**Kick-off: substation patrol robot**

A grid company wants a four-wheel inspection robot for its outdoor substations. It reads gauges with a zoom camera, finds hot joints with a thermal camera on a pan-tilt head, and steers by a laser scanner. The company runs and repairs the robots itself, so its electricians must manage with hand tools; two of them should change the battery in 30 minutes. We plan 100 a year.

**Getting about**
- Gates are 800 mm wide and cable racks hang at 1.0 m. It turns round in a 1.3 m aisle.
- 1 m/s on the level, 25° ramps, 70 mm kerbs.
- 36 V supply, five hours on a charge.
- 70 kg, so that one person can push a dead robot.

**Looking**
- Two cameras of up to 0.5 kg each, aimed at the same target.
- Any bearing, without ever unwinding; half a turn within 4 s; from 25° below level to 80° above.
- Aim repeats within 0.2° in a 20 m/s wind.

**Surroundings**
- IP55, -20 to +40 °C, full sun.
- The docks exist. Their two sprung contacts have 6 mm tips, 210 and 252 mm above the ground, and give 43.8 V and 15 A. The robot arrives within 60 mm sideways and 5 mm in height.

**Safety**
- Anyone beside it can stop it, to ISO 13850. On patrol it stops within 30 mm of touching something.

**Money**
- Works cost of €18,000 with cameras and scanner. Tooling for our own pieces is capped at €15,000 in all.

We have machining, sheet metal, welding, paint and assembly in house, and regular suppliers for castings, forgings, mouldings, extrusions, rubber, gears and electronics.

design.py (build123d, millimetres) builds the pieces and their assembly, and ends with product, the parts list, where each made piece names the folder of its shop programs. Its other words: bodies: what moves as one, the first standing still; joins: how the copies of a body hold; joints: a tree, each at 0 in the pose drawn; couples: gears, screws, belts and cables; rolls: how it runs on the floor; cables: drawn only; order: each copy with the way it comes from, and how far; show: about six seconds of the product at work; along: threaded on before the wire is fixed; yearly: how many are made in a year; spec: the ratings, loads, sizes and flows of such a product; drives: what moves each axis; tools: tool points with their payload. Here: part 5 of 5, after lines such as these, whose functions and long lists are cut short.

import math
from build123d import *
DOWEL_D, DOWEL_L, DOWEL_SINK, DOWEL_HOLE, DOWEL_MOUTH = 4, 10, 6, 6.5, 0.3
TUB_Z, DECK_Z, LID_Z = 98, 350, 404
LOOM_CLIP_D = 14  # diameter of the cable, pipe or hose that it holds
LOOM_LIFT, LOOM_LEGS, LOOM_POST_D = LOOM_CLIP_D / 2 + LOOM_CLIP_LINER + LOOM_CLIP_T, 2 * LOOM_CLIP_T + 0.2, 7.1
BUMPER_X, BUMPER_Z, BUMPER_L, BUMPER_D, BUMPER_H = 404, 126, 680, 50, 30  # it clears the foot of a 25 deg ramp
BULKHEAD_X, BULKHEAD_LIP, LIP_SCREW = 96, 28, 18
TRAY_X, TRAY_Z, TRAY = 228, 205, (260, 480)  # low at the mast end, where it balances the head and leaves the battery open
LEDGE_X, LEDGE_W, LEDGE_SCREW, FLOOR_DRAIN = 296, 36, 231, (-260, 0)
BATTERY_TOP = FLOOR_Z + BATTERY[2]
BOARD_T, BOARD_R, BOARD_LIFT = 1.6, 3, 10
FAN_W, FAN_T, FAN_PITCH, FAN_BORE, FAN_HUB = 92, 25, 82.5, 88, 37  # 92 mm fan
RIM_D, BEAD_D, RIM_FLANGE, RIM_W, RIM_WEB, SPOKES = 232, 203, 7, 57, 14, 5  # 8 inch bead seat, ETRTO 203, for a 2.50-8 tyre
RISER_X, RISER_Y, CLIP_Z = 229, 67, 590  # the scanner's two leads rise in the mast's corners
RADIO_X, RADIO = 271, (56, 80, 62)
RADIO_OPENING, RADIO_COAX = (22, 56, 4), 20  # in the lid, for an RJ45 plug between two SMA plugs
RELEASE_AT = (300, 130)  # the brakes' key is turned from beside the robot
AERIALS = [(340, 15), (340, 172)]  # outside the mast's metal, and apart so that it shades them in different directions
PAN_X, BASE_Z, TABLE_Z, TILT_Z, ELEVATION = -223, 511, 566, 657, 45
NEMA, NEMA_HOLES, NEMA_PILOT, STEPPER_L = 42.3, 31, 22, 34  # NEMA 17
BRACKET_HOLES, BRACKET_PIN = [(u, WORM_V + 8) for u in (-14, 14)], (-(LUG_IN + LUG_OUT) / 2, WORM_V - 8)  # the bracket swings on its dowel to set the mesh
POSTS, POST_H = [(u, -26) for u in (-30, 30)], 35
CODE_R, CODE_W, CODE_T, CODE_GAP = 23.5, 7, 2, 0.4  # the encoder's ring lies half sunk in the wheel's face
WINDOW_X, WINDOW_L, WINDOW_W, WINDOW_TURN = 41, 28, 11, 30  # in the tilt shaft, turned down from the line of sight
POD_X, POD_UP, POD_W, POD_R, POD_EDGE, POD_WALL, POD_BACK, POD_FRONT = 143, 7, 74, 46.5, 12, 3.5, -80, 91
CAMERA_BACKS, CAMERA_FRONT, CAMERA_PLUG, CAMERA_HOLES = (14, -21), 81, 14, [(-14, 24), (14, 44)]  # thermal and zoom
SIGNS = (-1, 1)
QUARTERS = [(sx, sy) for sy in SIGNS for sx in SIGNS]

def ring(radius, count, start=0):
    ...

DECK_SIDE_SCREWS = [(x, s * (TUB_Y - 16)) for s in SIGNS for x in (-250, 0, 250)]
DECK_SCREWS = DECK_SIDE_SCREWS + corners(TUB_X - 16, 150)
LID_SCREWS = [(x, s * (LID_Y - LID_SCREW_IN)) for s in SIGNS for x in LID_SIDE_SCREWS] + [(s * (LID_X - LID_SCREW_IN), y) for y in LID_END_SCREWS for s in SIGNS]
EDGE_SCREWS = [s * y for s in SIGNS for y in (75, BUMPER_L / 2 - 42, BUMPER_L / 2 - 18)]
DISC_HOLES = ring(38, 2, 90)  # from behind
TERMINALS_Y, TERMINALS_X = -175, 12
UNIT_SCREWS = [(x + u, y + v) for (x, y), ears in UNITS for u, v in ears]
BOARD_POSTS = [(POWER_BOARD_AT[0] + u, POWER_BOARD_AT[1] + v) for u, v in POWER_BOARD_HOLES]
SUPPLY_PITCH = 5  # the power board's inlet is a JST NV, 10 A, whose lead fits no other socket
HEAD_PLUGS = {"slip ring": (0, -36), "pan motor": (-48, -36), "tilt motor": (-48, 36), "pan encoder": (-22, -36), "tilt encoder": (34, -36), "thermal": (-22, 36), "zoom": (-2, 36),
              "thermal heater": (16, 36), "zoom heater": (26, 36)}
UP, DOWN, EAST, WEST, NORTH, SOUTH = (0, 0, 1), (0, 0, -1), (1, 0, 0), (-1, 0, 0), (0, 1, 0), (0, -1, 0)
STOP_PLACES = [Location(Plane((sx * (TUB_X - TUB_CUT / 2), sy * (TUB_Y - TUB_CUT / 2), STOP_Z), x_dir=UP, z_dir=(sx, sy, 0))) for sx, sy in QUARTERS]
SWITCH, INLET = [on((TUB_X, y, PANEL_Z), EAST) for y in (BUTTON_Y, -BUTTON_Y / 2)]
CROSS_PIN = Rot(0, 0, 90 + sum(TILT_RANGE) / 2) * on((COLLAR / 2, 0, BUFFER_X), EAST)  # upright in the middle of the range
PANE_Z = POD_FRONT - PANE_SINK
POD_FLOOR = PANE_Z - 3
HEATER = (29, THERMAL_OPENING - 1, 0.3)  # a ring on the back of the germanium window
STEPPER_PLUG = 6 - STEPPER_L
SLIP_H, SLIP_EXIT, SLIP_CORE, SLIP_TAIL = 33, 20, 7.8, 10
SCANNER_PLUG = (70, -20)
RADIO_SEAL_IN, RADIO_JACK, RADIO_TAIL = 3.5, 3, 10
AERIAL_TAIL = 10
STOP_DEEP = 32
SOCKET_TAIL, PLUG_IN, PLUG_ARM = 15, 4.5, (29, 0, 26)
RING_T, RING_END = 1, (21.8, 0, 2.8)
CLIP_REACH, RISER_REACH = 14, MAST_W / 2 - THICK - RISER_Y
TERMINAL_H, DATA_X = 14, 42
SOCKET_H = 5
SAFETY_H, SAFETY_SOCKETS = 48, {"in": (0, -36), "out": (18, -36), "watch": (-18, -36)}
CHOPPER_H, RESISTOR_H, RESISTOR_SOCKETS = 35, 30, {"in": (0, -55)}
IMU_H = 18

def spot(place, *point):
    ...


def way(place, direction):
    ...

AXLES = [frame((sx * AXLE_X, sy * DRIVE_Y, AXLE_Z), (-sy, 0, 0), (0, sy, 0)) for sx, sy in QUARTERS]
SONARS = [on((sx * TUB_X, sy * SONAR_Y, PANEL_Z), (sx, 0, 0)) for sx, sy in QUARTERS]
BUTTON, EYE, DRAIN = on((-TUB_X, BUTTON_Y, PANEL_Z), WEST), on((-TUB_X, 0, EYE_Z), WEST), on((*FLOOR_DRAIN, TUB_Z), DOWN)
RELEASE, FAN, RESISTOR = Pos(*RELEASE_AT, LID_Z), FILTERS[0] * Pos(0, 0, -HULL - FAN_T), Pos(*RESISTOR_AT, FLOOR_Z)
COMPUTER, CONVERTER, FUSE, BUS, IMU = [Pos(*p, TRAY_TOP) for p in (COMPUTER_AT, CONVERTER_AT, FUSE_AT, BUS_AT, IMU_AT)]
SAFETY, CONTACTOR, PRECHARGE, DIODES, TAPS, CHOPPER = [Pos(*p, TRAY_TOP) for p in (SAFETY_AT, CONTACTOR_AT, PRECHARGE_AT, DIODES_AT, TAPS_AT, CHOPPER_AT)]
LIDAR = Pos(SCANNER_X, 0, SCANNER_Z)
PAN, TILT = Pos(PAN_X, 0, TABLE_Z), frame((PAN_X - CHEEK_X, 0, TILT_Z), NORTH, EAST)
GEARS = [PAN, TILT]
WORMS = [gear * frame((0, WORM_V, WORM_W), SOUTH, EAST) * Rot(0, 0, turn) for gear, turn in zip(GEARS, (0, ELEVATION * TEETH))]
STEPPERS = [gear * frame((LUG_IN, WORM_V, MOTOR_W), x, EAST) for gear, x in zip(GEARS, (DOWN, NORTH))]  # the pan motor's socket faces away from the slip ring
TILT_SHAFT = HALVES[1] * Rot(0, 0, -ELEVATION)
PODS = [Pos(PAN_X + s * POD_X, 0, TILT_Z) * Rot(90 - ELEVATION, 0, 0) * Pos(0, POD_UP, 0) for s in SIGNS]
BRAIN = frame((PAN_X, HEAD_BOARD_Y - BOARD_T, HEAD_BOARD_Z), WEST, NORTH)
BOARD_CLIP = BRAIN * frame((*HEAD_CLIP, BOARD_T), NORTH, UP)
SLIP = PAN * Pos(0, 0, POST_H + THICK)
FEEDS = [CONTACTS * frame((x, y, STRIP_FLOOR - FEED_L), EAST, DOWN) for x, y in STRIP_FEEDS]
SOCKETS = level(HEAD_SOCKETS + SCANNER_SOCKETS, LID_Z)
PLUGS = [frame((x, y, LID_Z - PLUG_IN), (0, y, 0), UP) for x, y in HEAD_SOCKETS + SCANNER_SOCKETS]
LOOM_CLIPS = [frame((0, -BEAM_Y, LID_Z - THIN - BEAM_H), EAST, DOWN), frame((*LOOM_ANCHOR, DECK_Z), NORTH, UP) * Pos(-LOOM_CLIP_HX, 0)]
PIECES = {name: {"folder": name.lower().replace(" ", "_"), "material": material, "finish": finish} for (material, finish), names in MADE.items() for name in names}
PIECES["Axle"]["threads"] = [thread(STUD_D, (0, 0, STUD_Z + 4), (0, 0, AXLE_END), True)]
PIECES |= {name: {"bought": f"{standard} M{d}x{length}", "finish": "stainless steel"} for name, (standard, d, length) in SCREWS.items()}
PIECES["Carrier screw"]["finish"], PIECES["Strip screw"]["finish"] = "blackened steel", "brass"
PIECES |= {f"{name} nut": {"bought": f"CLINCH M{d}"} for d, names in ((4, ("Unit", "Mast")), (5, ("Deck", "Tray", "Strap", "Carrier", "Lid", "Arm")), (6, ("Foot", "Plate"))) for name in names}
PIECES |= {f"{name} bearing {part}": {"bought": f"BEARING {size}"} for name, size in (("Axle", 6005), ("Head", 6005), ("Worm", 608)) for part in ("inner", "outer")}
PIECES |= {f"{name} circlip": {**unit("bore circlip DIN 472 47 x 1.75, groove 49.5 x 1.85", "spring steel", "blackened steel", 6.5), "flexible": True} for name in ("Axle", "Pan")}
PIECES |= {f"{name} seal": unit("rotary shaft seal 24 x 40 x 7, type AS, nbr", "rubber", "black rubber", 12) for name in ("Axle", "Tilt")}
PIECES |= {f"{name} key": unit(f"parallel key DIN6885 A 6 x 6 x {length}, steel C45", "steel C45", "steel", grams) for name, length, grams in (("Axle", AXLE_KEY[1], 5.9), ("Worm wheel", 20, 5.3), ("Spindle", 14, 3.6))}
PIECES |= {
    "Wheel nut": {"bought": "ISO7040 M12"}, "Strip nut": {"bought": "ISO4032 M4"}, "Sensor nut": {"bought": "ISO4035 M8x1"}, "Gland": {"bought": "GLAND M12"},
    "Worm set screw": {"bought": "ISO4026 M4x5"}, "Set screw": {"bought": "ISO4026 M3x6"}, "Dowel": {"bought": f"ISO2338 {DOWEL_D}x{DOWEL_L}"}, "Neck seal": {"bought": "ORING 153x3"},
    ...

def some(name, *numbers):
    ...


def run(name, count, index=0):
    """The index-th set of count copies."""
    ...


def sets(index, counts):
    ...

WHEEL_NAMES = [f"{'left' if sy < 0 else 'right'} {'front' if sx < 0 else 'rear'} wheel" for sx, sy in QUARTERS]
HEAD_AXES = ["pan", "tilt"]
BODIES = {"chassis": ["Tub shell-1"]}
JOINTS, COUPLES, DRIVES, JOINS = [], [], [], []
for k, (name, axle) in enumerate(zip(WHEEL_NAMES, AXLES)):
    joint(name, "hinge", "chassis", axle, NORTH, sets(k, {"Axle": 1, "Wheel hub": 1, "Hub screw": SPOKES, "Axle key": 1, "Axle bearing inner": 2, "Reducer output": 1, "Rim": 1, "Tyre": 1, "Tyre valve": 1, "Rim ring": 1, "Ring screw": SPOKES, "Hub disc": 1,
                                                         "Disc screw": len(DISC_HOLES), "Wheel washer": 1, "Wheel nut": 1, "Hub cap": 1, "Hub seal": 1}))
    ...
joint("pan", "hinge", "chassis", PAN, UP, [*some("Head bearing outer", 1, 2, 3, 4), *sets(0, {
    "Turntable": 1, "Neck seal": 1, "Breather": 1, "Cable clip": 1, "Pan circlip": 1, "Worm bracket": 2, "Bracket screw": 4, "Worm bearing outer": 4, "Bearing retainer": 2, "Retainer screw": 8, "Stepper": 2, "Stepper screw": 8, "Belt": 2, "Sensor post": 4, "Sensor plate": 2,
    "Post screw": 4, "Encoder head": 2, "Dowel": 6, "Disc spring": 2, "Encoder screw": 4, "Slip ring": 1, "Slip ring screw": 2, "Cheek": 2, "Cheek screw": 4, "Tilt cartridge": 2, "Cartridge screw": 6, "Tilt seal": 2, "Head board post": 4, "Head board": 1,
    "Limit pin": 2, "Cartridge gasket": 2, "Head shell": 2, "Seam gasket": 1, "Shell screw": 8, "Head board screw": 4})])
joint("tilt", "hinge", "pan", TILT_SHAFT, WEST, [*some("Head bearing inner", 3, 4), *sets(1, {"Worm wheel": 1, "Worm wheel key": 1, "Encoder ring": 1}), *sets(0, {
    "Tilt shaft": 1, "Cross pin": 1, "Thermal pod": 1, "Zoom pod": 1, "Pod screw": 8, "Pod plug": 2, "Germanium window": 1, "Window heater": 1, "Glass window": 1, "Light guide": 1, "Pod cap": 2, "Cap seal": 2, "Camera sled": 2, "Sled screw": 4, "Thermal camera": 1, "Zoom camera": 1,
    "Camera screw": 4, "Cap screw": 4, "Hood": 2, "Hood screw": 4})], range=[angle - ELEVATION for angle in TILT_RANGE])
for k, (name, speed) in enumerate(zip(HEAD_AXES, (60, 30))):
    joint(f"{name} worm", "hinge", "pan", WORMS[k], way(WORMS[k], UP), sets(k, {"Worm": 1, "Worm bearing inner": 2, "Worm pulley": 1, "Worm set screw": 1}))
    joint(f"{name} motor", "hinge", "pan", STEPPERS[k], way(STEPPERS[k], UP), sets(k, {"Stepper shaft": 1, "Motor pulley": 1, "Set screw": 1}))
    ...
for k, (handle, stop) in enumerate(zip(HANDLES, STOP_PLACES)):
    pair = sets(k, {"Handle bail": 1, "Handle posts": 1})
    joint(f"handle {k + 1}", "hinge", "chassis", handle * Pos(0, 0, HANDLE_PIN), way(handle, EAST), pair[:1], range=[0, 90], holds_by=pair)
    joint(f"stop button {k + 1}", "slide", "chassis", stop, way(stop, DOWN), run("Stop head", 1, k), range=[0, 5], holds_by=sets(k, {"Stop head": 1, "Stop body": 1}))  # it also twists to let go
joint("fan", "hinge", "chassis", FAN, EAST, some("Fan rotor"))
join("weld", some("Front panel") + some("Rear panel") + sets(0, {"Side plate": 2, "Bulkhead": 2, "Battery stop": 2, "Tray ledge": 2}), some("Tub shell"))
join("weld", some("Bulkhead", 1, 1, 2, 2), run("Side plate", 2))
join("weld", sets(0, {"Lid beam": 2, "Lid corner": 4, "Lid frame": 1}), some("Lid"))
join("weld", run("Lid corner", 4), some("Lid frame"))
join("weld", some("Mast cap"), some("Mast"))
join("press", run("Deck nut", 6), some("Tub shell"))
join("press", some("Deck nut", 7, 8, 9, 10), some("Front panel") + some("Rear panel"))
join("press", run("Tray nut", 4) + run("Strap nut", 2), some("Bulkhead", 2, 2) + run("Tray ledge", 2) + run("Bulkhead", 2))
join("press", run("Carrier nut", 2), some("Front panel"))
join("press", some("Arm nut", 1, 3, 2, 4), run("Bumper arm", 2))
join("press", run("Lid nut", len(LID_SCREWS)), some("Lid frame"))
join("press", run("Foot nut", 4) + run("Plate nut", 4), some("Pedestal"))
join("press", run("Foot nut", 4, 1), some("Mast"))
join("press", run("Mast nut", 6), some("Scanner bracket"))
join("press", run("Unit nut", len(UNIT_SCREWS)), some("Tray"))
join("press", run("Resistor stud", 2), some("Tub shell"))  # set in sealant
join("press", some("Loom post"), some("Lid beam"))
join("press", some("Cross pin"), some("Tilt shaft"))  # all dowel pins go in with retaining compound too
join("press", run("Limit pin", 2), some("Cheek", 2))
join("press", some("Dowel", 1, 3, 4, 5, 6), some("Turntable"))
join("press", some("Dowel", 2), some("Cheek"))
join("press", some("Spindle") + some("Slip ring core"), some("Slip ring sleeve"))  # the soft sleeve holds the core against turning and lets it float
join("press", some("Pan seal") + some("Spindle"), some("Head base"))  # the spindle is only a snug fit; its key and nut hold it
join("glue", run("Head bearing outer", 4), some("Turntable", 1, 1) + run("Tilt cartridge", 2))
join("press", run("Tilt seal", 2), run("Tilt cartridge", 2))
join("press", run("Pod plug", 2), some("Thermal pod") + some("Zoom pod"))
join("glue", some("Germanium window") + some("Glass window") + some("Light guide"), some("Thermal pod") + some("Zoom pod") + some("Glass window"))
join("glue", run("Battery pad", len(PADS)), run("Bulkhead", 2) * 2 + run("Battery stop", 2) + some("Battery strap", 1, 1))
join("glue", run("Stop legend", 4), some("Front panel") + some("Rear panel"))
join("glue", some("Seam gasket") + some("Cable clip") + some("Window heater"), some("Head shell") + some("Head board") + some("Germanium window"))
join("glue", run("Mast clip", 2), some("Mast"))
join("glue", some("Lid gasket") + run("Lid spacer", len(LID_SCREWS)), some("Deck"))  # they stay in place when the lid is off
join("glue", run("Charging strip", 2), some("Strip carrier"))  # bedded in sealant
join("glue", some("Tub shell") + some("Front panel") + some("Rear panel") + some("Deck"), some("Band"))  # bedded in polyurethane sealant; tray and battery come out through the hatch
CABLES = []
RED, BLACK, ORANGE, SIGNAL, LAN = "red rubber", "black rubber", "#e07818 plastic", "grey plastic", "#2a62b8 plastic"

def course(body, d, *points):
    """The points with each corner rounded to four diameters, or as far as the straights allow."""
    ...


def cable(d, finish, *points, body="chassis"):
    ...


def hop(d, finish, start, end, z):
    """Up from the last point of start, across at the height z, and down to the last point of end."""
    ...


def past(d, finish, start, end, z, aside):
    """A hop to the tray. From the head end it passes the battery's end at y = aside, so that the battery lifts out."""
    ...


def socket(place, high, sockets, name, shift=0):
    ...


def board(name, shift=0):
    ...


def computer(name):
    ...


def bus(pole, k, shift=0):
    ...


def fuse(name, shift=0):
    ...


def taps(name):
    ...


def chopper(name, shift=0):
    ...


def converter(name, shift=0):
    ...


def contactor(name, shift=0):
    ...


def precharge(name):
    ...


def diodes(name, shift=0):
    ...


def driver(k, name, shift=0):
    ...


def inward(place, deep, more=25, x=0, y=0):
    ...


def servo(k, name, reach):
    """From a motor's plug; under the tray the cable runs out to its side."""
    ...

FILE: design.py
BESIDE_TRAY = TRAY[1] / 2 + 16
plus, minus = [[(s * TERMINALS_X, TERMINALS_Y, BATTERY_TOP + TERMINAL_H)] for s in SIGNS]
hop(6, RED, plus, fuse("in"), 334)
hop(6, RED, fuse("out", -3), inward(SWITCH, 45, 55, x=4), 346)
hop(6, RED, inward(SWITCH, 45, 30, x=-4), contactor("in", -3), 338)
hop(6, RED, contactor("out", 3), bus("plus", 0), 310)
hop(6, BLACK, minus, bus("minus", 0), 326)
hop(6, RED, contactor("in", 3), taps("in"), 290)
hop(3, RED, taps("converter"), converter("in", -3), 300)
hop(3, BLACK, bus("minus", 5, -3), converter("in", 3), 304)
hop(3, RED, taps("precharge"), precharge("in"), 272)
hop(3, RED, precharge("out"), bus("plus", 5), 264)
hop(3, RED, bus("plus", 6), chopper("in", -3), 310)
hop(3, BLACK, bus("minus", 6), chopper("in", 3), 314)
past(6, ORANGE, socket(RESISTOR, RESISTOR_H, RESISTOR_SOCKETS, "in"), chopper("out"), 338, -234)
for k, (finish, feed, end) in enumerate(zip((BLACK, RED), FEEDS, (bus("minus", 5, 3), fuse("out", 3)))):
    lug = [spot(feed, RING_END[0] + x, 0, RING_END[2] + z) for x, z in ((0, 0), (22, 0), (22, 55 - 10 * k))]
    past(5, finish, lug, diodes("dock", 6 * k - 3), 290 + 6 * k, -212)
    hop(5, finish, inward(INLET, 24, 35 - 10 * k, y=6 * k - 3), diodes("inlet", 6 * k - 3), 328 + 6 * k)
    hop(6, finish, diodes("out", 6 * k - 3), end, 290 + 6 * k)
    hop(3, finish, converter("out", 3 - 6 * k), board("supply", SUPPLY_PITCH * (1 - k)), 286 + 4 * k)
for k, (sx, sy) in enumerate(QUARTERS):
    hop(3, RED, bus("plus", k + 1), driver(k, "supply", -3), 300 + 4 * k)
    hop(3, BLACK, bus("minus", k + 1), driver(k, "supply", 3), 302 + 4 * k)
    past(6, ORANGE, servo(k, "power", 28), driver(k, "motor"), 310, sy * 238)
    past(3, BLACK, servo(k, "brake", 35), board(f"brake {k + 1}"), 284, sy * 244)
    past(4, SIGNAL, servo(k, "encoder", 42), driver(k, "encoder"), 300, sy * 230)
    hop(4, BLACK, board(f"driver {k + 1}"), driver(k, "stop"), 316)
    past(4, SIGNAL, inward(STOP_PLACES[k], STOP_DEEP, 35), board(f"stop {k + 1}"), 322, sy * 224)
    past(3, SIGNAL, inward(SONARS[k], 22), board(f"sonar {k + 1}"), 330, sy * 218)
for start, k in ((computer("bus"), 3), (driver(3, "bus out"), 2), (driver(2, "bus out"), 0), (driver(0, "bus out"), 1)):
    hop(3, LAN, start, driver(k, "bus in"), 294)
hop(3, LAN, driver(1, "bus out"), [(DATA_X, TERMINALS_Y, BATTERY_TOP + TERMINAL_H)], 306)
hop(3, BLACK, board("contactor"), contactor("coil"), 280)
hop(3, BLACK, board("contactor", 8), precharge("coil"), 284)
for k, name in enumerate(SAFETY_SOCKETS):
    hop(5, SIGNAL, board(f"safety {name}"), socket(SAFETY, SAFETY_H, SAFETY_SOCKETS, name), 296 + 6 * k)
hop(4, BLACK, board("computer"), computer("supply"), 276)
hop(4, SIGNAL, board("signals"), computer("signals"), 276)
hop(3, SIGNAL, [spot(IMU, 0, 0, IMU_H + SOCKET_H)], computer("inertial"), 271)
past(3, SIGNAL, inward(BUTTON, 24), board("start"), 316, 212)
past(3, SIGNAL, inward(EYE, 20), computer("dock"), 308, 212)
hop(4, SIGNAL, [(BUMPER_X, 0, BUMPER_Z), (LEDGE_X - 26, 0, BUMPER_Z), (LEDGE_X - 26, BESIDE_TRAY, BUMPER_Z)], board("bumper"), 326)
fan_lead = [spot(FAN, -FAN_W / 2 - out, 0, 2) for out in (0, 40)]
hop(3, BLACK, [*fan_lead, (LEDGE_X - 26, -BESIDE_TRAY, fan_lead[0][2])], computer("fan"), 320)
for s, (x, y) in zip(SIGNS, AERIALS):
    hop(2.5, BLACK, [(x, y, LID_Z - AERIAL_TAIL)], [(RADIO_X, s * RADIO_COAX, LID_Z - RADIO_TAIL)], 362)
# The lid's six leads run as one loom from a clip under the lid to a clip on the deck, which take the pull off the plugs. The 830 mm between them lie in a loop over the front bay.
# That lets the lid be lifted off and set down on battens or a trestle at the robot's right side, with every lead still plugged in.
LOOP_X, LOOP_Y = -225, -110
tails = [spot(place, 0, 0, -SOCKET_TAIL) for place in SOCKETS]
(_, _, high), (_, lane, low) = [spot(place, 0, 0, LOOM_LIFT) for place in LOOM_CLIPS]
LOOM = [(4, BLACK, (RELEASE_AT[0] - 10, RELEASE_AT[1], high), board("release")), (5, LAN, (RADIO_X, 0, LID_Z - RADIO_JACK), computer("radio")), (4, BLACK, tails[0], board("head")),
        (5, LAN, tails[1], computer("head")), (4, BLACK, tails[2], board("scanner")), (5, LAN, tails[3], computer("scanner"))]
for (d, finish, (x, y, z), [end]), (u, w) in zip(LOOM, ring(LOOM_CLIP_D / 2 - 2.5, len(LOOM))):
    first = (x, y, high + w) if z > high else (x - 30, y, z)
    cable(d, finish, (x, y, z), first, (u, 0, high + w), (u, LOOP_Y - u, high + w), (LOOP_X - u, LOOP_Y - u, low + w), (LOOP_X - u, lane + u, low + w), (BULKHEAD_X + u, lane + u, low + w), (*end[:2], low + w), end)
for s, finish, plug in zip(SIGNS, (BLACK, LAN), PLUGS[2:]):
    foot, top = spot(plug, *PLUG_ARM), spot(LIDAR, SCANNER_PLUG[0], s * 20, -12)
    hop(6, finish, [foot, (RISER_X, s * RISER_Y, foot[2])], [top], CLIP_Z + 60)
for s, d, finish, plug in zip(SIGNS, (4, 5), (BLACK, LAN), PLUGS):
    x, y, z = spot(plug, *PLUG_ARM)
    cable(d, finish, (x, y, z), (x, 72 * s, z), (PAN_X - 65, 72 * s, z), (PAN_X - 65, 2.8 * s, z + 30), (PAN_X, 2.8 * s, z + 30), spot(SLIP, 0, 2.8 * s, -SLIP_TAIL))


def head_plug(name, out=16, shift=0):
    return [spot(BRAIN, HEAD_PLUGS[name][0] + shift, HEAD_PLUGS[name][1], BOARD_T + z) for z in (out, 0)]


def hanging(d, finish, marks):
    """A cable that hangs free between its fourth corner, on the head, and its fifth, which tilts."""
    CABLES.append({"d": d, "finish": finish, "through": [["pan", *mark[1:]] for mark in marks[:8]] + marks[10:]})


for k, (d, finish) in enumerate(((2, RED), (1.6, BLACK), (3, LAN))):
    cable(d, finish, *[spot(SLIP, 3 - 3 * k, -v, SLIP_EXIT) for v in (10.6, 28)], *head_plug("slip ring", shift=k * (k + 1)), body="pan")
cable(3, BLACK, *[spot(STEPPERS[0], 0, NEMA / 2 + out, STEPPER_PLUG) for out in (4, 18)], spot(PAN, 38, 70, 46), spot(PAN, 38, -15, 46), *head_plug("pan motor"), body="pan")
cable(3, BLACK, spot(STEPPERS[1], 0, NEMA / 2 + 4, STEPPER_PLUG), spot(STEPPERS[1], 0, NEMA / 2 + 16, STEPPER_PLUG), *head_plug("tilt motor"), body="pan")
for gear, name in zip(GEARS, HEAD_AXES):
    cable(2, SIGNAL, *[spot(gear, 0, -CODE_R - v, POST_H - 6) for v in (6.5, 16)], *head_plug(f"{name} encoder", 12), body="pan")
# Each camera's cable passes the clip on the board and hangs in a loop of over 100 mm to the shaft's window, which is never more than 60 mm from the clip.
# Silicone beds it there, and leaves the bore open for the pods to breathe. A second loop in the pod lets the camera be plugged in outside the mouth. The heater's two leads run beside it, and on to the pod's window.
WINDOW = TILT_SHAFT * Rot(0, 0, WINDOW_TURN)
PANE_LEADS = {"thermal": [(25, CAMERA_FRONT + 1), (16.5, CAMERA_FRONT + 1), (16.5, PANE_Z - HEATER[2])], "zoom": [(25, CAMERA_FRONT - 2.5), (20.5, POD_FLOOR), (20.5, PANE_Z)]}
for s, pod, name, rear in zip(SIGNS, PODS, ("thermal", "zoom"), CAMERA_BACKS):
    x = WINDOW_X - 6 - 2 * s
    above, below = [spot(BOARD_CLIP, u, -1.6 * s, CLIP_REACH) for u in (9, -34)]
    mouth = spot(WINDOW, -38, 0, x)
    spare = [spot(pod, s * u, v, w) for u, v, w in ((-24.5, -POD_UP, 0), (-24.5, -POD_UP, -60), (-24.5, 22, -60), (CAMERA_PLUG, 22, -60), (CAMERA_PLUG, -POD_UP, -60), (CAMERA_PLUG, -POD_UP, rear - 2))]
    marks = course("tilt", 3, *head_plug(name, CLIP_REACH, 5)[::-1], above, below, (*mouth[:2], below[2]), mouth, spot(WINDOW, 0, 0, x), *spare)
    hanging(3, LAN, marks)
    lift = CLIP_REACH + 2.4 * s
    for pin, (finish, apart) in enumerate(((RED, -0.5), (BLACK, 0.5))):
        above, below = [spot(BOARD_CLIP, u, apart, lift) for u in (9, -34)]
        mouth, bore, end = [spot(WINDOW, u, 3 * s + apart, w) for u, w in ((-38, x), (0, x), (0, s * (POD_X - 25)))]
        pane = [spot(pod, -s * r, 3 * apart, z) for r, z in ((25, 50), *PANE_LEADS[name])]
        hanging(0.9, finish, course("tilt", 0.9, *head_plug(f"{name} heater", lift, 2 * pin)[::-1], above, below, (*mouth[:2], below[2]), mouth, bore, end, *pane))

# ---------------------------------------------------------------- order of assembly
ORDER = []


def put(names, direction=None, travel=40, **more):
    names = some(names) if isinstance(names, str) and names[0] != "@" else [names] if isinstance(names, str) else names
    return {"put": names, **({"from": direction, "travel": travel} if direction else {}), **more}


def group(name, *steps):
    ORDER.append({"group": name, "steps": list(steps)})


def back(direction):
    return tuple(-v for v in direction)


def bearing(name, number):
    return some(f"{name} bearing inner", number) + some(f"{name} bearing outer", number)


for k, (s, name) in enumerate(zip(SIGNS, ("Front", "Rear"))):  # clinch nuts go in before welding
    group(f"bulkhead {k + 1}", put(run("Bulkhead", 1, k)), put(run("Strap nut", 1, k) + run("Tray nut", 2) * k, DOWN))
    group(f"ledge {k + 1}", put(run("Tray ledge", 1, k)), put(some("Tray nut", k + 3), DOWN))
    group(f"{name.lower()} panel", put(f"{name} panel"), put(some("Deck nut", k + 7, k + 9), DOWN), *[put(run("Carrier nut", 2), EAST)] * (s < 0))
ORDER += [put("Tub shell"), *[put(some("Deck nut", k + 1), path=[[0, 0, -10], [0, -0.15 * y, 0], [0, 0, 40]]) for k, (_, y) in enumerate(DECK_SIDE_SCREWS)],
          *[put(run("Side plate", 1, k), path=[[0, -40 * s, 0], [0, 0, 260]]) for k, s in enumerate(SIGNS)], *[put(f"@bulkhead {k + 1}", (s, 0, 0), 300) for k, s in enumerate(SIGNS)],
          put(run("Resistor stud", 2), DOWN), put(run("Battery stop", 2), UP, 260), put("@ledge 1", EAST, 100), put("@ledge 2", EAST, 100), put("@front panel", WEST, 80), put("@rear panel", EAST, 80),
          put(run("Battery pad", 6), UP, 260), put("Drain", DOWN), put(some("Gland nut", 2), UP, 260), put("Brake resistor", UP, 260), put(run("Resistor nut", 2), UP, 260)]
group("contacts", put("Strip carrier"), put(run("Charging strip", 2), WEST), put(run("Strip screw", 6), WEST), put(run("Strip nut", 4) + run("Feed post", 2), EAST), put("Carrier gasket", EAST), put(run("Carrier spacer", 2), EAST))
for k in range(2):
    group(f"arm {k + 1}", put(run("Bumper arm", 1, k)), put(run("Arm nut", 2, k), EAST))
group("bumper", put("Contact edge"), put("Bumper rail", WEST), put(run("Edge screw", len(EDGE_SCREWS)), WEST), put("@arm 1", WEST), put("@arm 2", WEST), put(run("Rail screw", 4), WEST))
ORDER += [put("@contacts", WEST), put(run("Carrier screw", 2), WEST), *[put(run(name, 2), path=[[40, 0, 0], [0, 0, 160]]) for name in ("Ring terminal", "Feed washer", "Feed screw")],
          put(some("Gland") + run("Air filter", 2) + some("Main switch") + some("Charging socket") + some("Sonar", 2, 4), EAST, 60), put(some("Start button") + some("Dock sensor") + some("Sonar", 1, 3), WEST),
          put(some("Panel nut", 6, 8, 10, 11) + some("Gland nut"), WEST, 50), put(some("Panel nut", 5, 7, 9) + some("Sensor nut"), EAST), put("@bumper", EAST),
          *[put(names, path=[[-90, 0, 0], [0, 0, 260]]) for names in (run("Arm screw", 4), run("Filter screw", 4), some("Fan frame") + some("Fan rotor"), run("Fan screw", 4))]]
for k, (axle, stop, (sx, sy)) in enumerate(zip(AXLES, STOP_PLACES, QUARTERS)):
    out, one = way(axle, UP), lambda name: run(name, 1, k)
    ORDER += [put(one("Stop legend"), way(stop, UP)), put(one("Stop body") + one("Stop head"), way(stop, UP)), put(one("Panel nut"), way(stop, DOWN))]
    group(f"axle {k + 1}", put(one("Axle")), put(bearing("Axle", 2 * k + 1), back(out)), put(bearing("Axle", 2 * k + 2), out, 80))
    group(f"drive {k + 1}", put(one("Bearing housing")), put(f"@axle {k + 1}", back(out), 120), put(one("Axle circlip"), back(out)), put(one("Axle seal"), out, 70),
          put(sets(k, {"Reducer": 1, "Reducer output": 1, "Reducer input": 1}), back(out)), put(run("Reducer screw", 4, k), out), put(sets(k, {"Servo motor": 1, "Servo rotor": 1}), back(out)),
          put(run("Servo screw", 4, k), back(out), 110), put(one("Housing seal"), out, 100))
    ORDER += [put(f"@drive {k + 1}", path=[[0, -88 * sy, 0], [10 * sx, 0, 0], [0, 0, 100], [10 * sx, -30 * sy, 0], [0, 0, 200]]), put(run("Bonded seal", 4, k), out), put(run("Housing screw", 4, k), out)]
group("tray", put("Tray"), put(run("Unit nut", len(UNIT_SCREWS)), DOWN),
      put(sets(0, {"Servo driver": 4, "Computer": 1, "Converter": 1, "Contactor": 1, "Precharge relay": 1, "Safety relay": 1, "Charging diodes": 1, "Main fuse": 1, "Tap fuses": 1, "Brake chopper": 1,
                   "Bus block": 1, "Inertial unit": 1, "Power board post": len(BOARD_POSTS)}), UP), put(run("Unit screw", len(UNIT_SCREWS)), UP),
      put("Power board", UP), put(run("Board screw", len(BOARD_POSTS)), UP))
group("strap", put("Battery strap"), put(some("Battery pad", 7, 8), DOWN, 90))
ORDER += [put("@tray", path=[[0, 0, 8], [-70, 0, 0], [0, 0, 200]]), put(run("Tray screw", 4), UP, 160), put("Battery", UP, 260), put("@strap", UP, 160), put(run("Strap screw", 2), UP, 160),
          put("Band", UP), put("Deck", UP), put(run("Deck screw", len(DECK_SCREWS) - 1), UP), put(some("Loom clip", 2) + some("Loom clip liner", 2), UP), put(some("Clip screw", 2), UP), put("Lid gasket", UP), put(run("Lid spacer", 10), UP)]

SWUNG_IN = {}  # each worm drive is set on its dowel and swung into mesh
for k, (name, gear) in enumerate(zip(HEAD_AXES, GEARS)):
    u, w, one = way(gear, EAST), way(gear, UP), lambda name: run(name, 1, k)
    group(f"{name} worm", put(one("Worm")), put(bearing("Worm", 2 * k + 1), back(u)), put(bearing("Worm", 2 * k + 2), u))
    group(f"{name} drive", put(one("Worm bracket")), put(f"@{name} worm", u, 70), put(one("Disc spring"), u), put(one("Bearing retainer"), u), put(run("Retainer screw", 4, k), u), put(one("Stepper") + one("Stepper shaft"), back(u)), put(run("Stepper screw", 4, k), u),
          put(one("Worm pulley") + one("Motor pulley"), u), put(one("Worm set screw"), way(WORMS[k], EAST), 10), put(one("Set screw"), way(STEPPERS[k], EAST), 10), put(one("Belt"), in_place="wound"))  # the endless belt goes on with its pulleys
    group(f"{name} sensor", put(one("Sensor plate")), put(one("Encoder head"), back(w)), put(run("Encoder screw", 2, k), back(w)))
    group(f"{name} wheel", put(one("Worm wheel")), put(one("Encoder ring"), w))
    SWUNG_IN[name] = put(f"@{name} drive", turn={"at": spot(gear, *BRACKET_PIN, 0), "axis": w, "angle": 16}, path=[way(gear, (0, 0, DOWEL_L - DOWEL_SINK + 0.5)), way(gear, (0, 60, 0))])
key_way = way(TILT_SHAFT, EAST)
group("tilt shaft", put("Tilt shaft"), put(some("Worm wheel key", 2), key_way), put("@tilt wheel", WEST, 100), put(bearing("Head", 3), WEST, 70))
for k, s in enumerate(SIGNS):
    group(f"cheek {k + 1}", put(run("Cheek", 1, k)), put(run("Tilt cartridge", 1, k), (s, 0, 0)), put(run("Cartridge screw", 3, k), (-s, 0, 0)), put(run("Sensor post", 2, 1) + some("Dowel", 2), EAST) if s < 0 else put(run("Limit pin", 2), WEST))
group("tilt axis", put("@tilt shaft"), put("@cheek 1", WEST, 100), put("@tilt sensor", EAST, 150), put(run("Post screw", 2, 1), EAST), SWUNG_IN["tilt"], put(run("Bracket screw", 2, 1), WEST),
      put("Cross pin", way(TILT_SHAFT * CROSS_PIN, UP)), put(bearing("Head", 4), EAST, 70), put("@cheek 2", EAST, 70), *[put(run("Tilt seal", 1, k), (s, 0, 0)) for k, s in enumerate(SIGNS)])
group("spindle", put("Spindle"), put(bearing("Head", 1), DOWN, 50), put(bearing("Head", 2), UP, 60))
group("base", put("Head base"), put("Pan seal", UP), put("Head plate", DOWN), put(run("Base screw", 4), DOWN))
group("head board", put("Head board"), put("Cable clip", NORTH))
group("head", put("Turntable"), put(some("Dowel", 1, 3, 4, 5, 6), UP), put("Neck seal", UP, 20), put("Breather", DOWN, 50), put("@spindle", DOWN, 90), put("Pan circlip", DOWN, 50), put("Worm wheel key", path=[[4, 0, 0], [0, 0, 40]]), put("@pan wheel", UP, 50), put("Spindle circlip", UP), put("Slip ring sleeve", UP),
      put(run("Sensor post", 2), UP), put("@pan sensor", path=[[0, 0, 7], [0, -80, 0]]), put(run("Post screw", 2), UP), put(some("Slip ring") + some("Slip ring core"), path=[[0, 0, 5], [0, 0, 60]]), put(run("Slip ring screw", 2), UP),
      SWUNG_IN["pan"], put(run("Bracket screw", 2), DOWN), put("@tilt axis", UP, 120), put(run("Cheek screw", 4), DOWN), put(run("Head board post", 4), SOUTH), put("@head board", SOUTH), put(run("Head board screw", 4), SOUTH),
      put("Spindle key", path=[[4, 0, 0], [0, 0, -40]]), put("@base", DOWN, 60), put("Spindle nut", DOWN))
group("scanner", put("Scanner bracket"), put(run("Mast nut", 3), NORTH), put(run("Mast nut", 3, 1), SOUTH), put(some("Scanner body") + some("Scanner base") + some("Scanner hood"), EAST, 80), put(run("Scanner screw", 4), WEST))
group("mast", put("Mast"), put(run("Foot nut", 4, 1), UP), put("Mast cap", UP), put(run("Mast clip", 2), EAST, 100), put("@scanner", EAST, 100), put(run("Mast shim", 2), EAST), put(run("Mast screw", 3), SOUTH), put(run("Mast screw", 3, 1), NORTH))
group("pedestal", put("Pedestal"), *[put(some("Foot nut", k + 1), path=[[0, 0, 10], [-60 * sx, 0, 0], [0, 0, -40]]) for k, (sx, sy) in enumerate(QUARTERS)], put(run("Plate nut", 4), DOWN, 120))
sight, crown = way(PODS[0], UP), way(PODS[0], NORTH)
group("thermal window", put("Germanium window"), put("Window heater", back(sight)))
group("zoom window", put("Glass window"), put("Light guide", sight))
pod_steps = []
for k, (s, name) in enumerate(zip(SIGNS, ("Thermal", "Zoom"))):
    one, side = lambda name: run(name, 1, k), (s, 0, 0)
    group(f"camera {k + 1}", put(one("Pod cap")), put(one("Cap seal"), sight), put(one("Camera sled"), sight), put(run("Sled screw", 2, k), sight), put(f"{name} camera", crown), put(run("Camera screw", 2, k), back(crown)))
    pod_steps += [put(f"{name} pod", side), put(run("Pod screw", 4, k), side, 80), put(one("Pod plug"), side),  # the pod's socket is sealed on the shaft with anaerobic sealant
                  put(f"@{name.lower()} window", sight), put(f"@camera {k + 1}", back(sight), 170), put(run("Cap screw", 2, k), back(sight)), put(one("Hood"), crown, 80), put(run("Hood screw", 2, k), crown)]
# The head is closed, aimed and leak-tested on its pedestal, and goes on the lid as one.
group("closed head", put("@pedestal"), put("@head", UP), put(run("Plate screw", 4), UP), *[put(run("Cartridge gasket", 1, k), (s, 0, 0)) for k, s in enumerate(SIGNS)],
      put("Head shell", WEST, 120), put("Seam gasket", EAST, 120), put(some("Head shell", 2), EAST, 120), put(run("Shell screw", 4), WEST), put(run("Shell screw", 4, 1), EAST), *pod_steps)
group("lid frame", put("Lid frame"), put(run("Lid nut", len(LID_SCREWS)), UP))
group("lid beam", put("Lid beam"), put("Loom post", UP))
group("radio", put("Radio"), put("Radio seal", DOWN))
group("lid", put("Lid"), put("@lid frame", DOWN), *[put(run("Lid corner", 1, k), (sx, sy, 0), 60) for k, (sx, sy) in enumerate(QUARTERS)], put("@lid beam", DOWN, 60), put(some("Lid beam", 2), DOWN, 60),
      put(run("Handle seat", 8) + run("Pedestal seat", 2) + some("Mast seat"), UP), put(run("Handle seal", 8) + run("Foot seal", 8), UP),
      *[put(sets(k, {"Handle posts": 1, "Handle bail": 1}), UP) for k in range(4)], put(run("Handle plate", 4), DOWN, 60), put(run("Handle screw", 8), DOWN, 60),
      put(sets(0, {"Release switch": 1, "Aerial": 2, "Head socket": 2, "Scanner socket": 2}), UP, 60), put(some("Panel nut", 12) + some("Gland nut", 3, 4) + run("Socket nut", 4), DOWN, 60),
      put(run("Head plug", 2) + run("Scanner plug", 2), UP), put("@radio", UP), put(run("Radio screw", 4), DOWN, 60),
      put("@closed head", UP, 60), put("@mast", UP, 80), put(run("Foot screw", 8), DOWN, 60), put(some("Loom clip") + some("Loom clip liner"), DOWN), put("Clip screw", DOWN))
ORDER += [put("@lid", UP, 60), put(run("Lid screw", 10), DOWN)]

for k, axle in enumerate(AXLES):
    out, one = way(axle, UP), lambda name: run(name, 1, k)
    group(f"wheel {k + 1}", put(one("Rim")), put(one("Wheel hub"), back(out), 60), put(run("Hub screw", SPOKES, k), out), put(one("Hub disc"), out), put(run("Disc screw", len(DISC_HOLES), k), back(out), 60),
          put(one("Tyre") + one("Tyre valve"), back(out), 70), put(one("Rim ring"), back(out)), put(run("Ring screw", SPOKES, k), back(out)))
    group(f"hub cap {k + 1}", put(one("Hub cap")), put(one("Hub seal"), back(out), 10))
    ORDER += [put(one("Axle key"), UP, 15), put(f"@wheel {k + 1}", out, 80), put(one("Wheel washer"), out), put(one("Wheel nut"), out), put(f"@hub cap {k + 1}", out)]

product = {
    "name": "Four-wheel substation inspection robot",
    "yearly": 100,
    "pieces": PIECES,
    "bodies": BODIES,
    "joins": JOINS,
    "joints": JOINTS,
    "couples": COUPLES,
    "drives": DRIVES,
    "rolls": {"along": [1, 0, 0], "wheels": [[name, f"Tyre-{k + 1}"] for k, name in enumerate(WHEEL_NAMES)]},
    "tools": [{"on": f"{name} camera-1", "at": spot(pod, 0, 0, POD_FRONT), "payload_kg": 0.5} for name, pod in zip(("Thermal", "Zoom"), PODS)],
    "cables": CABLES,
    "order": ORDER,
    "show": [{"move": {"roll": -500, "tilt": -40}, "seconds": 1.5}, {"move": {"pan": -90, "tilt": -70}, "seconds": 1.5}, {"move": {"pan": -200, "tilt": 40}, "seconds": 2}, {"move": {"roll": 0, "pan": 0, "tilt": 0}, "seconds": 2.5}],
    "spec": {"grams": 70000, "volts": 36, "ip": 55, "run_hours": 5,
             "hot": {"Window heater-1": 35},
             "loads": [{"joint": drive["joint"], "newton_metres": drive["peak"]} for drive in DRIVES]},
}
